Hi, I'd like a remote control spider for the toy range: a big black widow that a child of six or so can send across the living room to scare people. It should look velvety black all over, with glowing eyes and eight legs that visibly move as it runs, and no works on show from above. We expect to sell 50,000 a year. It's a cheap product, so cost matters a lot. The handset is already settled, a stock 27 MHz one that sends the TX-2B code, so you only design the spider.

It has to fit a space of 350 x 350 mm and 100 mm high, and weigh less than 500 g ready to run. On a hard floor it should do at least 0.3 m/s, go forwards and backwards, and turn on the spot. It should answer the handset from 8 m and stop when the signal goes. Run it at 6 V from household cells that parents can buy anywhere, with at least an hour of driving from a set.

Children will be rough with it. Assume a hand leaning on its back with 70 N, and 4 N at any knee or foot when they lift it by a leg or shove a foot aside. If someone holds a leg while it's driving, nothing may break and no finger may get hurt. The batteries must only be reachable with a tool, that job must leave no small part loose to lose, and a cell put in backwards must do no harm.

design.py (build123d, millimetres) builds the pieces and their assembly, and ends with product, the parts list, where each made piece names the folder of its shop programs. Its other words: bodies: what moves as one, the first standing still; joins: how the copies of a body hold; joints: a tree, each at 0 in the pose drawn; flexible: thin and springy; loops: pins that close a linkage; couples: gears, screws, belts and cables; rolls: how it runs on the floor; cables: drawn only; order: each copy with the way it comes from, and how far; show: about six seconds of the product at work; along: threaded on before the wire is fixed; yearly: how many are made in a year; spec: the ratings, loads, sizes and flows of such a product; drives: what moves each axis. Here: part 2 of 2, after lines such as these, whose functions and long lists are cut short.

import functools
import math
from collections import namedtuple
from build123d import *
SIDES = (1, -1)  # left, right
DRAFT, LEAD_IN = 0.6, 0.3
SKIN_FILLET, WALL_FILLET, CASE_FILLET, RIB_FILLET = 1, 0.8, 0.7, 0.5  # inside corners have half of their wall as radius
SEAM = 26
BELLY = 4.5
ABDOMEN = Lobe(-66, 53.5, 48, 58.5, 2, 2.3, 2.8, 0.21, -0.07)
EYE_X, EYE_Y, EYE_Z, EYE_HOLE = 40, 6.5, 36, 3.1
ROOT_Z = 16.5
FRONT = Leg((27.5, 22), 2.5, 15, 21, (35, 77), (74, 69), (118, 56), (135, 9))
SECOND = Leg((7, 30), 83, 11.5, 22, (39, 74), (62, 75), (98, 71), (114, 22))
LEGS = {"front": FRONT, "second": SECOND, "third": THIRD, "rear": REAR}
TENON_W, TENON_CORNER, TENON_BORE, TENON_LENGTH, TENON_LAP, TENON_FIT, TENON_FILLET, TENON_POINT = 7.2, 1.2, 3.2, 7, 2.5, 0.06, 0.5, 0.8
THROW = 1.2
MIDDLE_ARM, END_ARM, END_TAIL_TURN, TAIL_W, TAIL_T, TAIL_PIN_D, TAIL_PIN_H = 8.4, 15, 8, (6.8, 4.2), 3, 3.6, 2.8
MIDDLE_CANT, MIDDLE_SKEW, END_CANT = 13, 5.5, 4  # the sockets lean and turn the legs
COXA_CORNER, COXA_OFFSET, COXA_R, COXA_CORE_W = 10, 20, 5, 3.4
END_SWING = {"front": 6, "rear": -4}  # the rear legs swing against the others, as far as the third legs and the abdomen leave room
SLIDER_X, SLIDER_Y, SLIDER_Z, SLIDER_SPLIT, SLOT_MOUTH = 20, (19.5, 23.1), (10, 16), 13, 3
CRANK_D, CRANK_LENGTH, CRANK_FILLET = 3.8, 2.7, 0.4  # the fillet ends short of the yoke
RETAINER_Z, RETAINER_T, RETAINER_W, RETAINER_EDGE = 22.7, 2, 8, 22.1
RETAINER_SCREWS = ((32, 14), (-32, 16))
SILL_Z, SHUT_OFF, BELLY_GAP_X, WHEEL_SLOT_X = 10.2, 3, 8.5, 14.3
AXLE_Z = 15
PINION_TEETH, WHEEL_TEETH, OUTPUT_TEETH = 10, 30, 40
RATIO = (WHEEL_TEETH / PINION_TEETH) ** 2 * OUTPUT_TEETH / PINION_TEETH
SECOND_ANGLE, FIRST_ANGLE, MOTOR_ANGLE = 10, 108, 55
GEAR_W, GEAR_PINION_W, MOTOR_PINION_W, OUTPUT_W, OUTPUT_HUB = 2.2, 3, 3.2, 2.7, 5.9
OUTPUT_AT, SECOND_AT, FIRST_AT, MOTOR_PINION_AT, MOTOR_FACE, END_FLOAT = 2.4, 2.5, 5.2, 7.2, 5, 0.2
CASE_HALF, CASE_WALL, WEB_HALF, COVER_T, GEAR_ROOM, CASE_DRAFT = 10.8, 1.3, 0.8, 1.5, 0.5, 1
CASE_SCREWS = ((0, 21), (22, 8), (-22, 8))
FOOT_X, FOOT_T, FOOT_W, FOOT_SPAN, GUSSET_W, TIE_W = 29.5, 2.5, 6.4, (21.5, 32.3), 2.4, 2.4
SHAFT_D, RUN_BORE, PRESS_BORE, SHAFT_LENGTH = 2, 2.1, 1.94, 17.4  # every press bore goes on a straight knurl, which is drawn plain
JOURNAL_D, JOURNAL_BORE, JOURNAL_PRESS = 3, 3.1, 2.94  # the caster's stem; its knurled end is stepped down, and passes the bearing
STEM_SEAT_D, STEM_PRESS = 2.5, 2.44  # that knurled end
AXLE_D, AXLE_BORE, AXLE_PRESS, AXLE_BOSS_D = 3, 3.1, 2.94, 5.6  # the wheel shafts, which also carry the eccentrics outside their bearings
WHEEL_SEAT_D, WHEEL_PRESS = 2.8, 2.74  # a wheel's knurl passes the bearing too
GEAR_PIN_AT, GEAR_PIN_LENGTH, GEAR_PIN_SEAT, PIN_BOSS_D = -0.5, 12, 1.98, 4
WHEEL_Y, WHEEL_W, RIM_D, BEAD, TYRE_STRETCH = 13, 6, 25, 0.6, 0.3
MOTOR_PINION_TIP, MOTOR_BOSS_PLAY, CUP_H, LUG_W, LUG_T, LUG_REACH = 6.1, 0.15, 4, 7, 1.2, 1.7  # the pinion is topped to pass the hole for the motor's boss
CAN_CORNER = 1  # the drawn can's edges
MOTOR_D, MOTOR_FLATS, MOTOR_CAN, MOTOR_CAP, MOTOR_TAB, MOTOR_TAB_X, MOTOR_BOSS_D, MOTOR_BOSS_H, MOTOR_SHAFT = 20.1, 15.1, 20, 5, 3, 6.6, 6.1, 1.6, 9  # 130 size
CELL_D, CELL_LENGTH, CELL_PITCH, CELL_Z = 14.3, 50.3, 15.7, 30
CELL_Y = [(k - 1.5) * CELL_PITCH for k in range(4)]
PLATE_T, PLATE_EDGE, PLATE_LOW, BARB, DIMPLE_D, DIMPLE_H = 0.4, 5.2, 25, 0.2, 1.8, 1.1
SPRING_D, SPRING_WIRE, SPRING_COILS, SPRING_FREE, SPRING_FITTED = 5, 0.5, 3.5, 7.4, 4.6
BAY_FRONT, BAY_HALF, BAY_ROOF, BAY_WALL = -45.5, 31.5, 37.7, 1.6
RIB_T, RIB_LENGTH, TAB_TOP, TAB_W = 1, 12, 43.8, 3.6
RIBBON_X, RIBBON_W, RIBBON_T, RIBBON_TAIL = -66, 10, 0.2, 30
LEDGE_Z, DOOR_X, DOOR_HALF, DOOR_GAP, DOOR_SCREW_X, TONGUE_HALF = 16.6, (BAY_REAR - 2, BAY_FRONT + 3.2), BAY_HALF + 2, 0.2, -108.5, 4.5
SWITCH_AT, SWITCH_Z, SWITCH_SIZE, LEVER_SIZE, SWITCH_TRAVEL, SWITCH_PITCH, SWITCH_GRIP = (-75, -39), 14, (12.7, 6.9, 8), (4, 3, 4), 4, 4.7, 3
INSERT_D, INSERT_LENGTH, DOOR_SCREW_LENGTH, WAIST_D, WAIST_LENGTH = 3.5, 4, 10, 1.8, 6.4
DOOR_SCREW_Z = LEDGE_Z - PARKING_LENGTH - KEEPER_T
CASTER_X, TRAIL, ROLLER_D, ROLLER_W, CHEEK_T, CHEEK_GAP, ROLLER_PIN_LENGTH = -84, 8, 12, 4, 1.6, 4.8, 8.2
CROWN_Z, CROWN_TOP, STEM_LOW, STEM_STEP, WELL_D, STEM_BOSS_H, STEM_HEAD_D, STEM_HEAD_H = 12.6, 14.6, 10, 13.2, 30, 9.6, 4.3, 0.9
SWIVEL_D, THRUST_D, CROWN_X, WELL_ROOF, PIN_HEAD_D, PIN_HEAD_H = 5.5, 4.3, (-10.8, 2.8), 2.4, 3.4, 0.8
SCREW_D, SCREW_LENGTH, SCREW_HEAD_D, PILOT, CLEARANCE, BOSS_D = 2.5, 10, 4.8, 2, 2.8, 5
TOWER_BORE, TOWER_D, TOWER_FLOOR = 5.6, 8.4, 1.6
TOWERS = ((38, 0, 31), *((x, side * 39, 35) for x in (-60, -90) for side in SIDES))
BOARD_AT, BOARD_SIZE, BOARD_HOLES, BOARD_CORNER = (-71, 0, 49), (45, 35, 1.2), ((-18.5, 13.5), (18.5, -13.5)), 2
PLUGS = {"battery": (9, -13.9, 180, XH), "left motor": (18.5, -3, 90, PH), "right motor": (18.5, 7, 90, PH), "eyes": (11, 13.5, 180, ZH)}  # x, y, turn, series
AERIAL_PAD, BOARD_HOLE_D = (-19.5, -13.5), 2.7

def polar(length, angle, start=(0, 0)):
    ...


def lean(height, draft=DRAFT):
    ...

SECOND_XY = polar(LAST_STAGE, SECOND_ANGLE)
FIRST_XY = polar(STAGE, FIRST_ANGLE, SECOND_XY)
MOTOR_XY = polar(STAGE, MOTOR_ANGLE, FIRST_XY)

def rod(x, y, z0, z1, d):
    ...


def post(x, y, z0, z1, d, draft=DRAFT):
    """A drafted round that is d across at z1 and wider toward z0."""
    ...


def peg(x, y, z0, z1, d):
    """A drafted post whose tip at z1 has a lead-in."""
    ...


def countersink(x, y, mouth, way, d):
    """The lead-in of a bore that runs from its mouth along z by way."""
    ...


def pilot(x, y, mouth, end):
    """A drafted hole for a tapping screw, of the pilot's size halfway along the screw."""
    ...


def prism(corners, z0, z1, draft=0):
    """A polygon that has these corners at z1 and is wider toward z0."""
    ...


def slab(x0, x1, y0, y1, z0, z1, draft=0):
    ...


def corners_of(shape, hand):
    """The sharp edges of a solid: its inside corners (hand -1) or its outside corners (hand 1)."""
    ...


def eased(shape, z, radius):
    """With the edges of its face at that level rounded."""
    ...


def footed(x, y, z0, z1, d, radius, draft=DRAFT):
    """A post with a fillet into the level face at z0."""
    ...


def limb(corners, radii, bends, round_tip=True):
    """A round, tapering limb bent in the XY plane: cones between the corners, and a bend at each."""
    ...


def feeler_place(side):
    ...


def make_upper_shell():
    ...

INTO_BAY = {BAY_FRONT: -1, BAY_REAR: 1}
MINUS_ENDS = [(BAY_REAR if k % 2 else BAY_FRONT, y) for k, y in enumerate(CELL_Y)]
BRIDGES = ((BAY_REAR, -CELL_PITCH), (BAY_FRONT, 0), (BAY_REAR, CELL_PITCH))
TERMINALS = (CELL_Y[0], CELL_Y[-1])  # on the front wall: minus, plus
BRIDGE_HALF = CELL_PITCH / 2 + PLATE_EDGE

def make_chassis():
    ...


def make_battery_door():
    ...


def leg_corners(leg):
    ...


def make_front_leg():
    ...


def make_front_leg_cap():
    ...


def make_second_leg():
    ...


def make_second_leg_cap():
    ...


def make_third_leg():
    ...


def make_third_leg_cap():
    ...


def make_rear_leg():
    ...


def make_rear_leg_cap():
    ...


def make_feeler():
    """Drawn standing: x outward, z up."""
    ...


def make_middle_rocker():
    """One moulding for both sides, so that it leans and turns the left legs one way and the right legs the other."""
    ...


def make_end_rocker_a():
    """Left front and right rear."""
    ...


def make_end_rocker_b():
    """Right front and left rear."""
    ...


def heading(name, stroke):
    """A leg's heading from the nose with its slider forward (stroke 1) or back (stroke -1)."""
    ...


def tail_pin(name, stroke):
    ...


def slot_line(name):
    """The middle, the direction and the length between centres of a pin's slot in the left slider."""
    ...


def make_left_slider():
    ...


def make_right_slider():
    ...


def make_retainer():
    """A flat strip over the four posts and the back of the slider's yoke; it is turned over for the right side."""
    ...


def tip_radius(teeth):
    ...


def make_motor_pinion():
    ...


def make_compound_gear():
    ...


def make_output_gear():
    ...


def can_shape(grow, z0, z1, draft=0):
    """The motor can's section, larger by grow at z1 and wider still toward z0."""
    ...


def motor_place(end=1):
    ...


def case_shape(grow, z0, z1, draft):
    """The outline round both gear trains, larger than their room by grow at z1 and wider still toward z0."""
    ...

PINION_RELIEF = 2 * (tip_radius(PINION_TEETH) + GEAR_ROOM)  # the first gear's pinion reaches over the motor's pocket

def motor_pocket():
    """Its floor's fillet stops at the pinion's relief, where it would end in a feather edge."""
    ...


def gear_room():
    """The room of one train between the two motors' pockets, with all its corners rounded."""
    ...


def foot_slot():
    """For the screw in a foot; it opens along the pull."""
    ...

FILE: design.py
@functools.cache
def make_gearbox_frame():
    """The middle web with a rim to each side; each motor drives the train on one side, and its can passes through the other."""
    ledge, pins = MOTOR_FACE + CASE_WALL, ((FIRST_XY, FIRST_AT), (SECOND_XY, SECOND_AT))
    with BuildPart() as room:
        add([gear_room(), motor_place() * eased(can_shape(0.1, CASE_HALF + 1, ledge, CASE_DRAFT), ledge, CASE_FILLET)])
        add(eased(post(*FIRST_XY, CASE_HALF + 1, ledge, 2 * (tip_radius(WHEEL_TEETH) + GEAR_ROOM), CASE_DRAFT), ledge, CASE_FILLET))
        add(post(*FIRST_XY, CASE_HALF, FIRST_AT - END_FLOAT, PINION_RELIEF))
        add(post(*SECOND_XY, CASE_HALF, FIRST_AT - END_FLOAT, 2 * tip_radius(WHEEL_TEETH) + GEAR_ROOM))
        add(footed(0, 0, WEB_HALF, OUTPUT_AT - END_FLOAT, AXLE_BOSS_D, RIB_FILLET), mode=Mode.SUBTRACT)
        for (x, y), z in pins:
            add([footed(x, y, WEB_HALF, z - END_FLOAT, PIN_BOSS_D, RIB_FILLET), footed(-x, y, WEB_HALF, 2 * WEB_HALF, PIN_BOSS_D, RIB_FILLET)], mode=Mode.SUBTRACT)
    with BuildPart() as half:
        add(case_shape(CASE_WALL, 0, CASE_HALF, CASE_DRAFT))
        add([slab(end * FOOT_SPAN[0], end * FOOT_SPAN[1], 0, FOOT_T, 0, FOOT_W / 2) for end in SIDES])
        fillet(corners_of(half.part, -1), CASE_FILLET)
        add(room.part, mode=Mode.SUBTRACT)
        toe = FOOT_X - SCREW_HEAD_D / 2 - 0.3
        add([prism([(end * FOOT_SPAN[0], FOOT_T), (end * toe, FOOT_T), (end * toe, FOOT_T + 1), (end * (CASE_SCREWS[1][0] + 1.5), CASE_SCREWS[1][1] - 1.5), (end * FOOT_SPAN[0], CASE_SCREWS[1][1] - 1.5)], 0, GUSSET_W / 2) for end in SIDES])
    with BuildPart() as cuts:
        add([motor_pocket(), rod(*MOTOR_XY, 0, CASE_HALF, MOTOR_BOSS_D + MOTOR_BOSS_PLAY)])
        add([rod(x, y, GEAR_PIN_AT, CASE_HALF, GEAR_PIN_SEAT) for (x, y), _ in pins] + [pilot(x, y, CASE_HALF, WEB_HALF) for x, y in CASE_SCREWS])
        add([foot_slot(), countersink(0, 0, OUTPUT_AT - END_FLOAT, -1, AXLE_BORE)] + [countersink(x, y, z - END_FLOAT, -1, GEAR_PIN_SEAT) for (x, y), z in pins])
    with BuildPart() as frame:
        add([half.part, Rot(0, 180, 0) * half.part])
        add([cuts.part, Rot(0, 180, 0) * cuts.part, rod(0, 0, -5, 5, AXLE_BORE)], mode=Mode.SUBTRACT)
    return frame.part


MOTOR_BACK = MOTOR_CAN + MOTOR_CAP - MOTOR_FACE + 0.1


def motor_cup():
    """A collar round the can, with a lug at each round side that reaches over the back of the end bell."""
    face, top, tip = CASE_HALF + COVER_T, MOTOR_BACK + LUG_T, MOTOR_D / 2 - LUG_REACH
    with BuildPart() as cup:
        add(can_shape(CASE_WALL - 0.1, face, top, CASE_DRAFT))
        add([slab(-MOTOR_D, MOTOR_D, end * LUG_W / 2, end * MOTOR_D, top + 1, face + CUP_H, SHUT_OFF) for end in SIDES], mode=Mode.SUBTRACT)
        add(slab(-tip, tip, -MOTOR_D, MOTOR_D, top + 1, face + CUP_H, SHUT_OFF), mode=Mode.SUBTRACT)
    return cup.part


def make_gearbox_cover():
    """Closes one train, and holds the other train's motor from behind."""
    face = CASE_HALF + COVER_T
    shaft_boss, pin_boss = OUTPUT_AT + OUTPUT_HUB + END_FLOAT, SECOND_AT + GEAR_PINION_W + GEAR_W + END_FLOAT
    with BuildPart() as cover:
        add(case_shape(CASE_WALL, CASE_HALF, face, CASE_DRAFT))
        add(motor_place(-1) * motor_cup())
        add([post(0, 0, CASE_HALF, z, AXLE_BOSS_D, CASE_DRAFT) for z in (shaft_boss, WHEEL_Y - 0.3)] + [post(*SECOND_XY, CASE_HALF, pin_boss, PIN_BOSS_D, CASE_DRAFT)])
        add(motor_place(-1) * can_shape(0.1, CASE_HALF, MOTOR_BACK, CASE_DRAFT), mode=Mode.SUBTRACT)
        add([rod(x, y, 0, GEAR_PIN_AT + GEAR_PIN_LENGTH + 0.1, RUN_BORE) for x, y in (FIRST_XY, SECOND_XY)], mode=Mode.SUBTRACT)  # trap the pins
        for (x, y), d in [((0, 0), AXLE_BORE), (MOTOR_XY, 3)] + [(at, CLEARANCE) for at in CASE_SCREWS]:
            add(rod(x, y, 0, WHEEL_Y, d), mode=Mode.SUBTRACT)
        add([countersink(0, 0, shaft_boss, 1, AXLE_BORE), countersink(*SECOND_XY, pin_boss, 1, RUN_BORE)], mode=Mode.SUBTRACT)
    return cover.part


SHAFT_AT, STEP_LENGTH = 0.1, 0.5
SHAFT_STEP = WHEEL_Y - SHAFT_AT - STEP_LENGTH / 2
SHAFT_PROFILE = ((0, 0), (AXLE_D / 2 - LEAD_IN, 0), (AXLE_D / 2, LEAD_IN), (AXLE_D / 2, SHAFT_STEP), (WHEEL_SEAT_D / 2, SHAFT_STEP + STEP_LENGTH),
                 (WHEEL_SEAT_D / 2, SHAFT_LENGTH - LEAD_IN), (WHEEL_SEAT_D / 2 - LEAD_IN, SHAFT_LENGTH), (0, SHAFT_LENGTH))


def make_wheel_shaft():
    """Knurled where the output gear and the wheel are pressed on."""
    return turned(*SHAFT_PROFILE)


def rim_line(radius):
    """From the inner face to the outer: the tyre's seat with the bead that keeps it on."""
    middle = WHEEL_W / 2
    return [(radius, 0), (radius, middle - 1.3), (radius + BEAD, middle - 0.5), (radius + BEAD, middle + 0.5), (radius, middle + 1.3), (radius, WHEEL_W)]


def make_wheel():
    web, rim = WHEEL_W - 1.5, RIM_D / 2
    with BuildPart() as wheel:
        with BuildSketch(Plane.XZ) as section:
            Polygon((WHEEL_PRESS / 2 + 0.3, 0), (AXLE_BOSS_D / 2, 0), (AXLE_BOSS_D / 2 + 0.1, web), (rim - 1.5, web), (rim - 1.4, 0), *rim_line(rim), (0, WHEEL_W), (0, web), (WHEEL_PRESS / 2, web), (WHEEL_PRESS / 2, 0.3), align=None)
            fillet([corner for corner in section.vertices() if abs(corner.Y - web) < 0.01 and corner.X > AXLE_BOSS_D / 2], WALL_FILLET)
        revolve(axis=Axis.Z)
        add(peg(THROW, 0, WHEEL_W, WHEEL_W + CRANK_LENGTH, CRANK_D))  # the eccentric that works the slider
        fillet(corners_of(wheel.part, -1).sort_by(Axis.Z)[-1], CRANK_FILLET)
    return wheel.part


def make_tyre():
    with BuildPart() as tyre:
        with BuildSketch(Plane.XZ) as section:
            Polygon(*rim_line(RIM_D / 2 - TYRE_STRETCH)[::-1], (AXLE_Z, 0), (AXLE_Z, WHEEL_W), align=None)
            fillet(section.vertices().group_by(Axis.X)[-1], 1.3)
        revolve(axis=Axis.Z)
    return tyre.part


# ---- Caster

def make_caster_fork():
    """The origin is on the floor under the swivel axis."""
    outer, axle = CHEEK_GAP / 2 + CHEEK_T, ROLLER_D / 2
    with BuildPart() as fork:
        with BuildSketch(Plane.XZ):
            Polygon((CROWN_X[0], CROWN_Z), (-TRAIL - 2.4, axle - 1.2), (-TRAIL - 1.2, axle - 2.6), (-TRAIL + 1.4, axle - 2.6), (CROWN_X[1], STEM_LOW - 0.5), (CROWN_X[1], CROWN_Z), align=None)
        extrude(amount=outer + 1, both=True)
        add(slab(-WELL_D, WELL_D, -outer, outer, CROWN_Z, 0, DRAFT), mode=Mode.INTERSECT)
        add(slab(-WELL_D, WELL_D, -CHEEK_GAP / 2, CHEEK_GAP / 2, 0, CROWN_Z, DRAFT), mode=Mode.SUBTRACT)
        add([slab(*CROWN_X, -outer - lean(CROWN_Z), outer + lean(CROWN_Z), CROWN_Z, CROWN_Z + CHEEK_T), rod(0, 0, CROWN_Z, CROWN_TOP, THRUST_D)])
        add(slab(-SWIVEL_D / 2 + 0.2, SWIVEL_D / 2 - 0.2, -outer + 0.5, outer - 0.5, CROWN_Z, STEM_LOW, DRAFT))  # the stem's socket, ahead of the roller
        add([rod(0, 0, STEM_LOW, CROWN_TOP, STEM_PRESS), rod(0, 0, STEM_STEP, CROWN_TOP, JOURNAL_PRESS), countersink(0, 0, STEM_STEP, -1, STEM_PRESS - 0.1), roller_pin_hole()], mode=Mode.SUBTRACT)
    return fork.part


def roller_pin_hole(reach=10):
    return Solid.make_cylinder(PRESS_BORE / 2, reach + 10, Plane((-TRAIL, -10, ROLLER_D / 2), z_dir=(0, 1, 0)))


def make_caster_roller():
    with BuildPart() as roller:
        Cylinder(ROLLER_D / 2, ROLLER_W)
        fillet(roller.edges().filter_by(GeomType.CIRCLE), 1.2)
        for way in SIDES:
            with BuildSketch(Plane.XY.offset(way * ROLLER_W / 2)):
                Circle(ROLLER_D / 2 - 1.8)
                Circle(BOSS_D / 2, mode=Mode.SUBTRACT)
            extrude(amount=-way, mode=Mode.SUBTRACT)
        Hole(RUN_BORE / 2 + 0.03)
    return roller.part


def turned(*profile):
    with BuildPart() as part:
        with BuildSketch(Plane.XZ):
            Polygon(*profile, align=None)
        revolve(axis=Axis.Z)
    return part.part


def headed_pin(d, length, head_d, head_h):
    top = length + head_h
    return (0, 0), (d / 2 - LEAD_IN, 0), (d / 2, LEAD_IN), (d / 2, length), (head_d / 2, length), (head_d / 2, top - LEAD_IN), (head_d / 2 - LEAD_IN, top), (0, top)


STEM_TIP = STEM_STEP - STEM_LOW
STEM_PROFILE = ((0, 0), (STEM_SEAT_D / 2 - LEAD_IN, 0), (STEM_SEAT_D / 2, LEAD_IN), (STEM_SEAT_D / 2, STEM_TIP - STEP_LENGTH / 2), (JOURNAL_D / 2, STEM_TIP + STEP_LENGTH / 2),
                *headed_pin(JOURNAL_D, CROWN_TOP + STEM_BOSS_H + END_FLOAT - STEM_LOW, STEM_HEAD_D, STEM_HEAD_H)[3:])
ROLLER_PIN_PROFILE = headed_pin(SHAFT_D, ROLLER_PIN_LENGTH, PIN_HEAD_D, PIN_HEAD_H)


def make_caster_stem():
    """Knurled where it is pressed into the fork."""
    return turned(*STEM_PROFILE)


def make_roller_pin():
    """Knurled under its head, in the left cheek."""
    return turned(*ROLLER_PIN_PROFILE)


# ---- Contacts, drawn flat: x across the bay, y up

def barbed_outline(half, height, tab=0):
    """A plate that enters its tapered slots top first; two saw teeth on each edge bite into them."""
    teeth = [corner for depth in (7.5, 3.5) for corner in ((half - 0.2, height - depth), (half + lean(depth) + BARB, height - depth), (half - 0.2, height - depth + 1.5))]
    edge = [(half - 0.2, 0), *teeth, (half - 0.5, height)]
    edge += [(TAB_W / 2, height), (TAB_W / 2, height + tab)] if tab else []
    return edge + [(-x, y) for x, y in edge[::-1]]


BRIDGE = barbed_outline(BRIDGE_HALF, BAY_ROOF - PLATE_LOW)
TERMINAL = barbed_outline(PLATE_EDGE, BAY_ROOF - PLATE_LOW, TAB_TOP - BAY_ROOF)
PLATE_HOLE, WIRE_HOLE_Y, DIMPLE_Y = 1.5, TAB_TOP - PLATE_LOW - 1.8, CELL_Z - PLATE_LOW
BRIDGE_HOLES, TERMINAL_HOLES = [(0, DIMPLE_Y)], [(0, WIRE_HOLE_Y)]  # for the die's pilot, and the terminal's lead
BRIDGE_DIMPLES, TERMINAL_DIMPLES = [(side * CELL_PITCH / 2, DIMPLE_Y) for side in SIDES], [(0, DIMPLE_Y)]  # each is a plus contact, or the seat of a spring


def contact(outline, dimples=(), holes=()):
    with BuildPart() as plate:
        with BuildSketch():
            Polygon(*outline, align=None)
            for at in holes:
                with Locations(at):
                    Circle(PLATE_HOLE / 2, mode=Mode.SUBTRACT)
        extrude(amount=PLATE_T)
        for x, y in dimples:
            add(post(x, y, PLATE_T, PLATE_T + DIMPLE_H, DIMPLE_D, 45))
            add(post(x, y, 0, DIMPLE_H, DIMPLE_D, 45), mode=Mode.SUBTRACT)
    return plate.part


def make_battery_bridge():
    return contact(BRIDGE, BRIDGE_DIMPLES, BRIDGE_HOLES)


def make_battery_terminal():
    return contact(TERMINAL, TERMINAL_DIMPLES, TERMINAL_HOLES)


def make_contact_spring():
    with BuildPart() as spring:
        with BuildSketch():
            Circle(SPRING_D / 2)
            Circle(SPRING_D / 2 - SPRING_WIRE, mode=Mode.SUBTRACT)
        extrude(amount=SPRING_FITTED)
    return spring.part


def make_receiver_board():
    with BuildPart() as board:
        with BuildSketch():
            RectangleRounded(*BOARD_SIZE[:2], BOARD_CORNER)
            with Locations(*BOARD_HOLES):
                Circle(BOARD_HOLE_D / 2, mode=Mode.SUBTRACT)
        extrude(amount=BOARD_SIZE[2])
    return board.part


# ---- Bought parts

def pan_screw(head_d, *shank):
    with BuildPart() as screw:
        add(turned(*shank, (head_d / 2, 0), (head_d / 2, 1.1), (1.6, 2.07), (0, 2.07)))
        add([slab(-1.3, 1.3, -0.3, 0.3, 1.1, 3), slab(-0.3, 0.3, -1.3, 1.3, 1.1, 3)], mode=Mode.SUBTRACT)
    return screw.part


def make_screw():
    return pan_screw(SCREW_HEAD_D, (0, -SCREW_LENGTH), (0.25, -SCREW_LENGTH), (SCREW_D / 2, 2 - SCREW_LENGTH), (SCREW_D / 2, 0))


def make_door_screw():
    """Screwed once through the door's keeper, it hangs there by its waist."""
    tip = -DOOR_SCREW_LENGTH
    return pan_screw(5, (0, tip), (0.95, tip), (SCREW_D / 2, tip + 0.3), (SCREW_D / 2, -WAIST_LENGTH), (WAIST_D / 2, -WAIST_LENGTH), (WAIST_D / 2, 0))


def make_pull_ribbon():
    """Glued to the bay's roof at one side, it passes behind all four cells, and its tail lies on them under the door."""
    wall, low = BAY_HALF - RIBBON_T, CELL_Z - CELL_D / 2 - 2 * RIBBON_T
    with BuildPart() as ribbon:
        with BuildSketch(Plane.YZ) as section:
            Polygon((BAY_HALF - WALL_FILLET, BAY_ROOF), (-BAY_HALF, BAY_ROOF), (-BAY_HALF, low), (RIBBON_TAIL - wall, low), (RIBBON_TAIL - wall, low + RIBBON_T),
                    (-wall, low + RIBBON_T), (-wall, BAY_ROOF - RIBBON_T), (BAY_HALF - WALL_FILLET, BAY_ROOF - RIBBON_T), align=None)
            for corner, radius in (((-BAY_HALF, BAY_ROOF), WALL_FILLET + RIBBON_T), ((-wall, BAY_ROOF - RIBBON_T), WALL_FILLET)):
                fillet(section.vertices().sort_by_distance(corner)[0], radius)
        extrude(amount=RIBBON_W / 2, both=True)
    return ribbon.part


def make_door_insert():
    return turned((SCREW_D / 2, -INSERT_LENGTH), (INSERT_D / 2, -INSERT_LENGTH), (INSERT_D / 2, 0), (SCREW_D / 2, 0))


def make_gear_pin():
    return turned((0, 0), (0.8, 0), (1, 0.2), (1, GEAR_PIN_LENGTH - 0.2), (0.8, GEAR_PIN_LENGTH), (0, GEAR_PIN_LENGTH))


def make_cell():
    radius = CELL_D / 2
    return turned((0, 0), (radius - 0.4, 0), (radius, 0.5), (radius, 48.6), (radius - 0.4, 49.1), (2.55, 49.1), (2.55, CELL_LENGTH), (0, CELL_LENGTH))


def make_eye_led():
    with BuildPart() as led:
        add([rod(0, 0, 0, 1, 3.8), rod(0, 0, 1, 3.66, 3), Solid.make_sphere(1.5, Plane.XY.offset(3.66), angle1=0)])
        add([slab(side, side * 1.5, -0.25, 0.25, -4, 0) for side in SIDES])
    return led.part


def make_motor():
    back = -MOTOR_CAN - MOTOR_CAP
    with BuildPart() as motor:
        add([eased(can_shape(0, back, 0), 0, CAN_CORNER - 0.2), rod(0, 0, back - MOTOR_TAB / 2, MOTOR_BOSS_H, MOTOR_BOSS_D)])
        add([slab(side * MOTOR_TAB_X - 0.2, side * MOTOR_TAB_X + 0.2, -1, 1, back - MOTOR_TAB, back) for side in SIDES])
        add(rod(0, 0, -2.6, MOTOR_BOSS_H, SHAFT_D + 0.04), mode=Mode.SUBTRACT)
    return motor.part


def make_motor_shaft():
    return turned((0, -2.5), (1, -2.5), (1, MOTOR_SHAFT - 0.2), (0.8, MOTOR_SHAFT), (0, MOTOR_SHAFT))


def make_motor_capacitor():
    """Lies behind the motor, with a lead to each terminal."""
    z, lead = -MOTOR_CAN - MOTOR_CAP - 1, 0.5
    with BuildPart() as capacitor:
        add(rod(0, -5.3, z - 0.8, z + 0.8, 4))
        for side in SIDES:
            path = [(0, -5.3), (side * (MOTOR_TAB_X - 0.2 - lead / 2), -3.6), (side * (MOTOR_TAB_X - 0.2 - lead / 2), 1)]
            add(Pos(0, 0, z) * limb(path, [lead / 2] * 3, [1], round_tip=False))
    return capacitor.part


def make_switch_body():
    (length, width, height), (along, across, _) = SWITCH_SIZE, LEVER_SIZE
    with BuildPart() as body:
        Box(length, width, height, align=(Align.CENTER, Align.CENTER, Align.MIN))
        with Locations((0, 0, height)):
            Box(along + SWITCH_TRAVEL + 0.2, across + 0.2, 2, mode=Mode.SUBTRACT)
        with Locations(*[(k * SWITCH_PITCH, 0, -1.2) for k in (-1, 0, 1)]):
            Box(1.2, 0.4, 4)
    return body.part


def make_switch_lever():
    with BuildPart() as lever:
        with Locations((-SWITCH_TRAVEL / 2, 0, SWITCH_SIZE[2] - 0.95)):
            Box(*LEVER_SIZE[:2], LEVER_SIZE[2] + 0.95, align=(Align.CENTER, Align.CENTER, Align.MIN))
    return lever.part


# ---- Places: the left slider stands fully forward and the right one fully back

def train(side):
    """The gearbox's plane as seen from one side; the right train lies ahead of the wheels and the left one behind."""
    return Plane((0, 0, AXLE_Z), x_dir=(-side, 0, 0), z_dir=(0, side, 0)).location


def meshed(angle, teeth, toward):
    """The angle of a pinion that lies in the direction toward from a wheel at that angle."""
    return toward + 180 + 180 / PINION_TEETH + (toward - angle) * teeth / PINION_TEETH


SECOND_TURN = meshed(0, OUTPUT_TEETH, SECOND_ANGLE)
FIRST_TURN = meshed(SECOND_TURN, WHEEL_TEETH, FIRST_ANGLE)
MOTOR_TURN = meshed(FIRST_TURN, WHEEL_TEETH, MOTOR_ANGLE)


def rocker_place(name, side):
    x, y = LEGS[name].pivot
    return Pos(x, side * y, ROOT_Z) * Rot(0, 0, side * heading(name, side) + (0 if name in END_SWING else MIDDLE_SKEW))


def leg_place(name, side):
    hand = side if name == "front" else -side
    if name in END_SWING:
        return rocker_place(name, side) * Pos(0, hand * COXA_OFFSET, 0) * Rot(90 - hand * END_CANT, 0, 0)
    return rocker_place(name, side) * Rot(90 + MIDDLE_CANT, 0, 0)


def on_wall(wall, y, z, out=0.0):
    """On an end wall of the bay, with z into the bay."""
    way = INTO_BAY[wall]
    return Plane((wall + way * out, y, z), x_dir=(0, way, 0), z_dir=(way, 0, 0)).location


SWITCH_PLACE = Pos(*SWITCH_AT, SWITCH_Z + SWITCH_SIZE[2]) * Rot(180, 0, 0)
UPWARD = Rot(180, 0, 0)

if __name__ == "__main__":
    front_leg, front_cap, second_leg, second_cap = make_front_leg(), make_front_leg_cap(), make_second_leg(), make_second_leg_cap()
    third_leg, third_cap, rear_leg, rear_cap = make_third_leg(), make_third_leg_cap(), make_rear_leg(), make_rear_leg_cap()
    middle_rocker, rocker_a, rocker_b, retainer, feeler = make_middle_rocker(), make_end_rocker_a(), make_end_rocker_b(), make_retainer(), make_feeler()
    cover, pinion, compound_gear, output_gear, gear_pin = make_gearbox_cover(), make_motor_pinion(), make_compound_gear(), make_output_gear(), make_gear_pin()
    motor, motor_shaft, capacitor, wheel_shaft, wheel, tyre = make_motor(), make_motor_shaft(), make_motor_capacitor(), make_wheel_shaft(), make_wheel(), make_tyre()
    bridge, terminal, spring, cell, led, screw = make_battery_bridge(), make_battery_terminal(), make_contact_spring(), make_cell(), make_eye_led(), make_screw()
    motors = [train(side) * motor_place() * Pos(0, 0, MOTOR_FACE) for side in SIDES]
    assembly = Compound(children=[
        Pos(0, 0, 0) * make_chassis(),  # Chassis-1
        Pos(0, 0, 0) * make_upper_shell(),  # Upper shell-1
        Pos(0, 0, 0) * make_battery_door(),  # Battery door-1
        *[feeler_place(side) * feeler for side in SIDES],  # Feeler
        *[leg_place("front", side) * front_leg for side in SIDES],  # Front leg
        *[leg_place("front", side) * front_cap for side in SIDES],  # Front leg cap
        *[leg_place("second", side) * second_leg for side in SIDES],  # Second leg
        *[leg_place("second", side) * second_cap for side in SIDES],  # Second leg cap
        *[leg_place("third", side) * third_leg for side in SIDES],  # Third leg
        *[leg_place("third", side) * third_cap for side in SIDES],  # Third leg cap
        *[leg_place("rear", side) * rear_leg for side in SIDES],  # Rear leg
        *[leg_place("rear", side) * rear_cap for side in SIDES],  # Rear leg cap
        *[rocker_place(name, side) * middle_rocker for name in ("second", "third") for side in SIDES],  # Middle rocker
        *[rocker_place(name, side) * rocker_a for name, side in (("front", 1), ("rear", -1))],  # End rocker A
        *[rocker_place(name, side) * rocker_b for name, side in (("front", -1), ("rear", 1))],  # End rocker B
        Pos(THROW, 0, 0) * make_left_slider(),  # Left slider-1
        Pos(-THROW, 0, 0) * make_right_slider(),  # Right slider-1
        Pos(0, 0, RETAINER_Z) * retainer,  # Retainer-1
        Pos(0, 0, RETAINER_Z + RETAINER_T) * UPWARD * retainer,  # Retainer-2
        train(-1) * make_gearbox_frame(),  # Gearbox frame-1
        *[train(side) * cover for side in SIDES],  # Gearbox cover
        *[place * motor for place in motors],  # Motor
        *[place * motor_shaft for place in motors],  # Motor shaft
        *[place * capacitor for place in motors],  # Motor capacitor
        *[train(side) * Pos(*MOTOR_XY, MOTOR_PINION_AT) * Rot(0, 0, MOTOR_TURN) * pinion for side in SIDES],  # Motor pinion
        *[train(side) * Pos(*FIRST_XY, FIRST_AT) * Rot(0, 0, FIRST_TURN) * compound_gear for side in SIDES],  # Compound gear
        *[train(side) * Pos(*SECOND_XY, SECOND_AT) * Rot(0, 0, SECOND_TURN) * compound_gear for side in SIDES],  # Compound gear
        *[train(side) * Pos(*at, GEAR_PIN_AT) * gear_pin for at in (FIRST_XY, SECOND_XY) for side in SIDES],  # Gear pin
        *[train(side) * Pos(0, 0, OUTPUT_AT) * output_gear for side in SIDES],  # Output gear
        *[train(side) * Pos(0, 0, SHAFT_AT) * wheel_shaft for side in SIDES],  # Wheel shaft
        *[train(side) * Pos(0, 0, WHEEL_Y) * Rot(0, 0, 180) * wheel for side in SIDES],  # Wheel
        *[train(side) * Pos(0, 0, WHEEL_Y) * tyre for side in SIDES],  # Tyre
        Pos(CASTER_X, 0, 0) * make_caster_fork(),  # Caster fork-1
        Pos(CASTER_X, 0, STEM_LOW) * make_caster_stem(),  # Caster stem-1
        Pos(CASTER_X - TRAIL, 0, ROLLER_D / 2) * Rot(90, 0, 0) * make_caster_roller(),  # Caster roller-1
        Pos(CASTER_X - TRAIL, -ROLLER_PIN_LENGTH / 2, ROLLER_D / 2) * Rot(-90, 0, 0) * make_roller_pin(),  # Roller pin-1
        *[on_wall(wall, y, PLATE_LOW) * bridge for wall, y in BRIDGES],  # Battery bridge
        *[on_wall(BAY_FRONT, y, PLATE_LOW) * terminal for y in TERMINALS],  # Battery terminal
        *[on_wall(wall, y, CELL_Z, PLATE_T) * spring for wall, y in MINUS_ENDS],  # Contact spring
        *[on_wall(wall, y, CELL_Z, PLATE_T + SPRING_FITTED) * cell for wall, y in MINUS_ENDS],  # Cell
        Pos(RIBBON_X, 0, 0) * make_pull_ribbon(),  # Pull ribbon-1
        SWITCH_PLACE * make_switch_body(),  # Switch body-1
        SWITCH_PLACE * make_switch_lever(),  # Switch lever-1
        Pos(*BOARD_AT) * make_receiver_board(),  # Receiver board-1
        *[Plane((EYE_X - 1.05, side * EYE_Y, EYE_Z), x_dir=(0, 1, 0), z_dir=(1, 0, 0)).location * led for side in SIDES],  # Eye LED
        Pos(DOOR_SCREW_X, 0, LEDGE_Z) * UPWARD * make_door_insert(),  # Door insert-1
        Pos(DOOR_SCREW_X, 0, DOOR_SCREW_Z) * UPWARD * make_door_screw(),  # Door screw-1
        *[train(side) * Pos(*at, CASE_HALF + COVER_T) * screw for side in SIDES for at in CASE_SCREWS],  # Screw
        *[Pos(side * FOOT_X, 0, AXLE_Z + FOOT_T) * screw for side in SIDES],  # Screw
        *[Pos(x, side * y, RETAINER_Z + RETAINER_T) * screw for side in SIDES for x, y in RETAINER_SCREWS],  # Screw
        *[Pos(BOARD_AT[0] + x, y, BOARD_AT[2] + BOARD_SIZE[2]) * screw for x, y in BOARD_HOLES],  # Screw
        *[Pos(x, y, z - TOWER_FLOOR) * UPWARD * screw for x, y, z in TOWERS],  # Screw
    ])


# ---- Product

HANDS = (("left", 1, 1), ("right", -1, 2))  # name, side, copy
ROCKERS = {"front": ("End rocker A-1", "End rocker B-1"), "second": ("Middle rocker-1", "Middle rocker-2"), "third": ("Middle rocker-3", "Middle rocker-4"), "rear": ("End rocker B-2", "End rocker A-2")}
X, Y, Z, DOWN = [1, 0, 0], [0, 1, 0], [0, 0, 1], [0, 0, -1]
FLOCK, PLAIN, NATURAL = "#0b0b0d felt", "black plastic", "white plastic"
MOTOR, SWITCH = "small brushed DC motor 130, 6 V, 12500 rpm, knurled shaft", "slide switch SPDT, 12.7 x 6.9, 4 mm travel, lever 4"
WIRE_D = 1  # 26 AWG, stranded


def point(place, *at):
    return [round(v, 3) for v in (place * Pos(*at)).position]


def way_of(place, *way):
    return [round(v, 4) for v in (place * Pos(*way)).position - place.position]


def copies(name, *numbers):
    return [f"{name}-{k}" for k in numbers]


def put(names, way, travel=40):
    return {"put": [names] if isinstance(names, str) else names, "from": way, "travel": travel}


def group(name, first, *steps):
    return {"group": name, "steps": [{"put": [first]}, *steps]}


def wire(colour, *points):
    """A lead inside the body; it runs through each point in the direction from the one before to the one after."""
    spots = [Vector(*p) for p in points]
    ways = [(after - before).normalized() for before, after in zip(spots[:1] + spots, spots[1:] + spots[-1:])]
    return {"d": WIRE_D, "finish": f"{colour} plastic", "through": [["chassis", [round(v, 2) for v in p], [round(v, 2) for v in w]] for p, w in zip(spots, ways)]}


def pad(x, y, height=0):
    return BOARD_AT[0] + x, y, BOARD_AT[2] + BOARD_SIZE[2] + height


def from_plug(name, pin):
    """Where a lead stands in its socket, and where it leaves the plug."""
    x, y, turn, series = PLUGS[name]
    return [pad(*polar((pin - 1.5) * series.pitch, turn, (x, y)), height) for height in (0.5, series.height / 2, series.height)]


def eye_slack(y):
    """A loop over the board, so that the upper shell lifts far enough to pull the eyes' plug."""
    return (-65 + y, 13 + y, 65 + y), (-80, 12, 67 + y), (-92, 2, 68 + y), (-82, -9, 70 + y), (-66, -6, 73 + y), (-53, y - 1, 72 + y), (-43.5, y, 68)


def motor_tab(side, end):
    return point(train(side) * motor_place(), end * MOTOR_TAB_X, 0, MOTOR_FACE - MOTOR_CAN - MOTOR_CAP - MOTOR_TAB)


def eye_lead(side, end):
    return EYE_X - 5.1, side * EYE_Y + end * 1.25, EYE_Z


def battery_tab(side):
    return BAY_FRONT - PLATE_T / 2, side * CELL_Y[-1], PLATE_LOW + WIRE_HOLE_Y


def switch_pin(k):
    return point(SWITCH_PLACE, k * SWITCH_PITCH, 0, -3.2)


def made(material, finish, *names):
    return {name: {"folder": name.lower().replace(" ", "_"), "material": material, "finish": finish} for name in names}


bodies = {"chassis": ["Chassis-1"], "caster": ["Caster fork-1", "Caster stem-1", "Roller pin-1"], "roller": ["Caster roller-1"], "switch": ["Switch lever-1"]}
joints = [
    {"name": "caster swivel", "type": "hinge", "on": "chassis", "moves": "caster", "at": [CASTER_X, 0, CROWN_TOP], "axis": Z},
    {"name": "caster roller", "type": "hinge", "on": "caster", "moves": "roller", "at": [CASTER_X - TRAIL, 0, ROLLER_D / 2], "axis": Y},
    {"name": "switch", "type": "slide", "on": "chassis", "moves": "switch", "at": [*SWITCH_AT, SWITCH_Z], "axis": X, "range": [0, SWITCH_TRAVEL], "holds_by": ["Switch lever-1", "Switch body-1"]},
]

# The insert is melted in
joins = [["Caster stem-1", "Caster fork-1", "press"], ["Roller pin-1", "Caster fork-1", "press"], ["Door insert-1", "Chassis-1", "press"], ["Switch body-1", "Chassis-1", "snap"]]
SPRUNG_PLATES = ["Battery terminal-1"] + copies("Battery bridge", 1, 2, 3)
joins += [[plate, "Chassis-1", "press"] for plate in SPRUNG_PLATES + ["Battery terminal-2"]] + [["Pull ribbon-1", "Chassis-1", "glue"]]
joins += [[f"Contact spring-{k}", plate, "solder"] for k, plate in enumerate(SPRUNG_PLATES, 1)]
# Gears, wheel bearings, sliders and the caster's swivel run in grease, which is not drawn
couples, loops, drives, gearbox_steps, leg_steps = [], [], [], [], []
groups = [group(f"contact {k}", plate, put(f"Contact spring-{k}", [INTO_BAY[wall], 0, 0], 10)) for k, (plate, (wall, _)) in enumerate(zip(SPRUNG_PLATES, MINUS_ENDS), 1)]

for hand, side, n in HANDS:
    outward, inward = [0, side, 0], [0, -side, 0]
    wheel_name, slider_name = f"{hand} wheel", f"{hand} slider"
    bodies[wheel_name] = [f"{name}-{n}" for name in ("Wheel", "Tyre", "Wheel shaft", "Output gear")]
    bodies[f"{hand} motor"] = [f"Motor shaft-{n}", f"Motor pinion-{n}"]
    bodies[f"{hand} first gear"], bodies[f"{hand} second gear"] = [f"Compound gear-{n}"], [f"Compound gear-{n + 2}"]
    bodies[slider_name] = [f"{hand.title()} slider-1"]
    for name, at, z in (("wheel", (0, 0), WHEEL_Y / 2), ("second gear", SECOND_XY, SECOND_AT + 2), ("first gear", FIRST_XY, FIRST_AT + 2), ("motor", MOTOR_XY, MOTOR_FACE)):
        joints.append({"name": f"{hand} {name}", "type": "hinge", "on": "chassis", "moves": f"{hand} {name}", "at": point(train(side), *at, z), "axis": Y})
    couples += [
        {"follows": f"{hand} second gear", "drive": wheel_name, "ratio": -OUTPUT_TEETH / PINION_TEETH, "between": [f"Compound gear-{n + 2}", f"Output gear-{n}"]},
        {"follows": f"{hand} first gear", "drive": f"{hand} second gear", "ratio": -WHEEL_TEETH / PINION_TEETH, "between": [f"Compound gear-{n}", f"Compound gear-{n + 2}"]},
        {"follows": f"{hand} motor", "drive": f"{hand} first gear", "ratio": -WHEEL_TEETH / PINION_TEETH, "between": [f"Motor pinion-{n}", f"Compound gear-{n}"]},
    ]
    # 1 mN m at 9000 rpm and 3.6 mN m at stall, through three stages that pass 70%
    drives.append({"joint": wheel_name, "by": [f"Motor-{n}", f"Motor shaft-{n}"], "rated": 0.025, "peak": 0.09, "speed": 9000 * 6 / RATIO})
    joints.append({"name": slider_name, "type": "slide", "on": "chassis", "moves": slider_name, "at": [side * THROW, side * sum(SLIDER_Y) / 2, SLIDER_SPLIT], "axis": X, "range": sorted([0, -2 * side * THROW])})
    loops.append({"type": "slot", "between": [slider_name, wheel_name], "at": [side * THROW, side * (WHEEL_Y + WHEEL_W + CRANK_LENGTH / 2), AXLE_Z], "axis": Y, "along": Z})
    # The tyre is stretched over its bead
    joins += [[f"Output gear-{n}", f"Wheel shaft-{n}", "press"], [f"Wheel-{n}", f"Wheel shaft-{n}", "press"], [f"Tyre-{n}", f"Wheel-{n}", "press"], [f"Motor pinion-{n}", f"Motor shaft-{n}", "press"]]
    # The gear pins are only a light push fit, and the cover traps them
    joins += [[f"Gear pin-{k}", "Gearbox frame-1", "press"] for k in (n, n + 2)] + [[f"Motor capacitor-{n}", f"Motor-{n}", "solder"], [f"Eye LED-{n}", "Upper shell-1", "glue"]]
    # The pinion is pressed on to a gauge, with the rear end of the motor's shaft on an anvil
    groups.append({"group": f"{hand} geared motor", "steps": [{"put": [f"Motor-{n}", f"Motor shaft-{n}"]}, put(f"Motor pinion-{n}", outward, 15)]})
    groups += [group(f"{hand} axle", f"Wheel shaft-{n}", put(f"Output gear-{n}", inward, 15)), group(f"{hand} tyred wheel", f"Wheel-{n}", put(f"Tyre-{n}", outward, 15))]
    # All that lies open on one face goes in from that side, and its cover is screwed on before the case is turned over
    gearbox_steps += [put(f"@{HANDS[2 - n][0]} geared motor", outward), put(copies("Gear pin", n, n + 2), outward), put(f"@{hand} axle", outward), put(f"Compound gear-{n + 2}", outward),
                      put(f"Compound gear-{n}", outward), put(f"Gearbox cover-{n}", outward), put(copies("Screw", *range(3 * n - 2, 3 * n + 1)), outward)]
    for name, leg in LEGS.items():
        link, rocker_copy, half, cap = f"{hand} {name} leg", ROCKERS[name][n - 1], f"{name.title()} leg-{n}", f"{name.title()} leg cap-{n}"
        swing = side * (heading(name, -side) - heading(name, side))
        pin, slot = tail_pin(name, side), slot_line(name)[1]
        bodies[link] = [rocker_copy, half, cap]
        joints.append({"name": link, "type": "hinge", "on": "chassis", "moves": link, "at": [leg.pivot[0], side * leg.pivot[1], ROOT_Z], "axis": Z, "range": sorted([0, round(swing, 2)])})
        loops.append({"type": "slot", "between": [slider_name, link], "at": [pin.X, side * pin.Y, ROOT_Z - TAIL_PIN_H / 2], "axis": Z, "along": [slot.X, side * slot.Y, 0]})
        joins += [[cap, half, "glue"], [half, rocker_copy, "snap"], [cap, rocker_copy, "snap"]]
        groups.append(group(link, half, put(cap, way_of(leg_place(name, side), *Z), 15)))
        leg_steps.append({"put": [f"@{link}"], "path": [way_of(leg_place(name, side), TENON_LENGTH + 1, 0, 0), [0, side * 30, -10]]} if name in END_SWING else put(f"@{link}", way_of(leg_place(name, side), *X), 30))

for hand, side, n in HANDS:
    gearbox_steps += [put(f"Motor capacitor-{n}", [0, -side, 0]), put(f"@{hand} tyred wheel", [0, side, 0])]

order = groups + [
    group("gearbox", "Gearbox frame-1", *gearbox_steps),
    group("caster", "Caster fork-1", put("Caster roller-1", DOWN, 20), put("Roller pin-1", Y, 15)),
    group("door", "Battery door-1", put("@caster", DOWN, 25), put("Caster stem-1", Z, 15)),
    group("back", "Upper shell-1", {"put": copies("Eye LED", 1, 2), "path": [[-8, 0, 0], [-8, 0, -30]]}),
    {"put": ["Chassis-1"]},
    *(put(f"@contact {k}", DOWN, 60) for k in range(1, 5)), put("Battery terminal-2", DOWN, 60), put("Pull ribbon-1", DOWN, 60),
    put("Door insert-1", DOWN, 25), put(["Switch body-1", "Switch lever-1"], Z, 60),
    put(["Left slider-1", "Right slider-1"], Z), put(copies("Middle rocker", 1, 2, 3, 4), Z), put(copies("End rocker A", 1, 2) + copies("End rocker B", 1, 2), Z),
    put(copies("Retainer", 1, 2), Z), put(copies("Screw", 9, 10, 11, 12), Z), put("@gearbox", Z, 60), put(copies("Screw", 7, 8), Z, 60),
    put("Receiver board-1", Z, 20), put(copies("Screw", 13, 14), Z, 20),
    put(copies("Feeler", 1, 2), Z, 20), put("@back", Z, 70), put(copies("Screw", 15, 16, 17, 18, 19), DOWN, 60),
    *leg_steps,
    put(copies("Cell", 1, 2, 3, 4), DOWN, 60),
    {**put("@door", [-1, 0, -0.6]), "turn": {"at": [DOOR_X[1], 0, BELLY + 1], "axis": Y, "angle": -25}}, put("Door screw-1", DOWN, 25),
]

product = {
    "name": "Radio-controlled spider toy (black widow)",
    "yearly": 50000,
    "pieces": {
        **made("ABS", FLOCK, "Upper shell", "Chassis", "Battery door"),
        # The PVC is a plasticised toy grade of 50 Shore D, with a modulus of about 250 MPa
        **made("PVC", FLOCK, "Feeler", *(f"{name.title()} {half}" for name in LEGS for half in ("leg", "leg cap"))),
        **made("ABS", PLAIN, "Retainer", "Gearbox frame", "Gearbox cover"),
        **made("acetal (POM)", FLOCK, "Middle rocker", "End rocker A", "End rocker B"),  # primed and flocked only where they stand out of the body
        **made("acetal (POM)", PLAIN, "Left slider", "Right slider", "Wheel", "Caster fork", "Caster roller"),
        **made("acetal (POM)", NATURAL, "Motor pinion", "Compound gear", "Output gear"),
        **made("rubber", "black rubber", "Tyre"),
        **made("cold-heading steel C10C", "nickel", "Wheel shaft", "Caster stem", "Roller pin"),
        **made("steel DC01", "nickel", "Battery bridge", "Battery terminal"),
        "Contact spring": {"folder": "contact_spring", "material": "spring steel", "finish": "nickel", "flexible": True},
        "Receiver board": {"folder": "receiver_board", "material": "FR4", "finish": "green plastic"},
        "Motor": {"bought": MOTOR, "material": "steel", "finish": "zinc steel", "grams": 16.6},
        "Motor shaft": {"bought": MOTOR, "material": "steel", "finish": "steel", "grams": 0.27},
        "Motor capacitor": {"bought": "ceramic disc capacitor 100 nF 50 V", "material": "ceramic", "finish": "orange plastic", "grams": 0.15},
        "Switch body": {"bought": SWITCH, "material": "zinc steel", "finish": "zinc steel", "grams": 1.54},
        "Switch lever": {"bought": SWITCH, "material": "pom", "finish": PLAIN, "grams": 0.3},
        "Cell": {"bought": "CELL AA", "grams": 23},
        "Pull ribbon": {"bought": f"woven polyester ribbon, {RIBBON_W} mm wide", "material": "fabric", "finish": "black fabric", "grams": 0.2},
        "Eye LED": {"bought": "LED 3", "finish": "blue clear"},
        "Gear pin": {"bought": f"ISO2338 2x{GEAR_PIN_LENGTH}"},
        "Screw": {"bought": f"TAPPING {SCREW_D}x{SCREW_LENGTH}"},
        "Door screw": {"bought": f"captive pan head screw M{SCREW_D}x{DOOR_SCREW_LENGTH}, cross recess", "material": "steel", "finish": "zinc steel", "grams": 0.45,
                       "threads": [{"male": True, "d": SCREW_D, "pitch": 0.45, "from": [0, 0, -WAIST_LENGTH], "to": [0, 0, -DOOR_SCREW_LENGTH]}]},
        "Door insert": {"bought": f"INSERT M{SCREW_D}x{INSERT_LENGTH}"},
    },
    "bodies": bodies,
    "joins": joins,
    "joints": joints,
    "loops": loops,
    "couples": couples,
    "drives": drives,
    "rolls": {"along": X, "wheels": [["left wheel", "Tyre-1"], ["right wheel", "Tyre-2"], ["caster roller", "Caster roller-1"]]},
    # Supply: four AA cells, 6 V, 0.4 to 0.7 A in a run and 2 A at a stall, through the belly switch to J1, a reverse-polarity FET and a 1.5 A resettable fuse.
    # The 6 V rail feeds a DRV8833 dual H-bridge (1.5 A a side, 2 A at peak): side A drives the left motor at J2, side B the right motor at J3, each through a 0.35 A resettable fuse; and the eyes at J4 (20 mA, through R8).
    # The 3.3 V rail (MCP1703, 10 mA) feeds the 27 MHz receiver and an RX-2B, a fixed decoder that needs no program. It answers a stock handset that sends the TX-2B code,
    # never sets forward and back together, nor left and right, and drops all four outputs when the code stops.
    # Eight diodes lead each output to one input of each side of the bridge: forward and back drive both wheels alike, left and right drive them opposite ways.
    # Forward and left together set both inputs of side A, which only stops the left wheel. There are no brakes, encoders or sensors.
    # The battery's lead ends in a JST XH plug (3 A), the motors' in PH plugs (2 A) and the eyes' in a ZH plug (1 A); pin 1 is plus at J1 and J4.
    # The leads are tacked down with hot melt; plugs, hot melt and the handset are left out
    "cables": [
        wire("red", battery_tab(1), (-51, 22.5, 44), (-58.5, 15, 44), (-62, 0, 44), (-65.5, -16, 44), (-71, -30, 43.5), (-74.5, -38, 37), (-75, -39, 30), switch_pin(0)),
        wire("red", switch_pin(1), (-70.3, -39, 31), (-68, -36, 44), (-64, -28, 57), (-61, -19, 63), *from_plug("battery", 1)[::-1]),
        wire("black", battery_tab(-1), (-47.5, -24.5, 46), (-54, -25, 55), (-62, -23, 63), (-64, -17.5, 64.5), *from_plug("battery", 2)[::-1]),
        wire("blue", *from_plug("left motor", 1), (-48, -7, 62), (-42, -14, 59), (-37, -17, 49), (-31, -20, 37), (-25, -23.5, 31.5), motor_tab(1, 1)),
        wire("white", *from_plug("left motor", 2), (-48, -5, 62.5), (-41.5, -12.5, 59.5), (-36, -15.5, 49.5), (-30, -18.5, 40.5), (-22, -23, 36.5), (-15, -24, 38.5), motor_tab(1, -1)),
        wire("blue", *from_plug("right motor", 1), (-48, 8, 62.5), (-41.5, 13, 59.5), (-36, 15.5, 49.5), (-27, 17, 40), (-14, 19.5, 38.5), (0, 23, 38.5), motor_tab(-1, -1)),
        wire("white", *from_plug("right motor", 2), (-48, 10, 62), (-42, 14.5, 59), (-37, 17, 49), (-28, 18, 38), (-14, 20.5, 36), (0, 23.5, 34), (12, 24.5, 31), motor_tab(-1, 1)),
        wire("yellow", *from_plug("eyes", 2), *eye_slack(-0.7), (-35, -0.7, 58), (-22, -0.7, 48.5), (0, -0.7, 48.8), (18, -0.7, 47.8), (28, 1.5, 42), eye_lead(1, -1)),
        wire("green", *from_plug("eyes", 1), *eye_slack(0.7), (-35, 0.7, 58), (-22, 0.7, 48.5), (0, 0.7, 48.8), (18, 0.9, 47.8), (28, 4, 42), eye_lead(1, 1)),
        wire("yellow", eye_lead(1, -1), (31.5, 3.5, 35), (29.5, -1.25, 34), (31.5, -6, 35), eye_lead(-1, -1)),
        wire("green", eye_lead(1, 1), (31, 6, 37), (29, 1.25, 38), (31.5, -3.5, 37), eye_lead(-1, 1)),
        wire("black", pad(*AERIAL_PAD), pad(*AERIAL_PAD, 3), (-95, -14, 57), (-100, -16, 51), (-100, -24, 42), (-92, -30, 41), (-76, -30.5, 41), (-58, -30, 41), (-50.5, -23, 41), (-47, -12, 41),
             (-47, 8, 41), (-50.5, 23, 41), (-58, 30, 41), (-76, 30.5, 41), (-94, 30, 41), (-102, 22, 41), (-102.5, 5, 41), (-102.5, -12, 41)),  # the aerial, round the roof of the battery box
    ],
    "order": order,
    "show": [
        {"move": {"switch": SWITCH_TRAVEL}, "seconds": 0.4},
        {"light": True, "seconds": 0.4},
        {"move": {"roll": 330}, "seconds": 2.6, "steady": True},
        {"move": {"roll": 290, "caster swivel": 180}, "seconds": 0.5},
        {"move": {"roll": 0}, "seconds": 2.2, "steady": True},
    ],
    "spec": {
        "size": [300, 300, 85], "grams": 380, "volts": 6,  # the running mass with cells is an estimate
        "loads": [
            {"on": "Upper shell-1", "newtons": 70, "way": DOWN, "at": [ABDOMEN.x + ABDOMEN.lean * ABDOMEN.height, 0, SEAM + ABDOMEN.height]},  # a hand leans on it
            {"on": "Front leg-1", "newtons": 4, "way": Z, "at": point(leg_place("front", 1), *leg_corners(FRONT)[2], 0)},  # it is picked up by a knee
            {"on": "Front leg-1", "newtons": 4, "way": Z, "at": point(leg_place("front", 1), *leg_corners(FRONT)[-1], 0)},  # or by a foot
            {"on": "Second leg-1", "newtons": 4, "way": X, "at": point(leg_place("second", 1), *leg_corners(SECOND)[-1], 0)},  # a foot is pushed aside until the wheels slide
        ],
    },
}
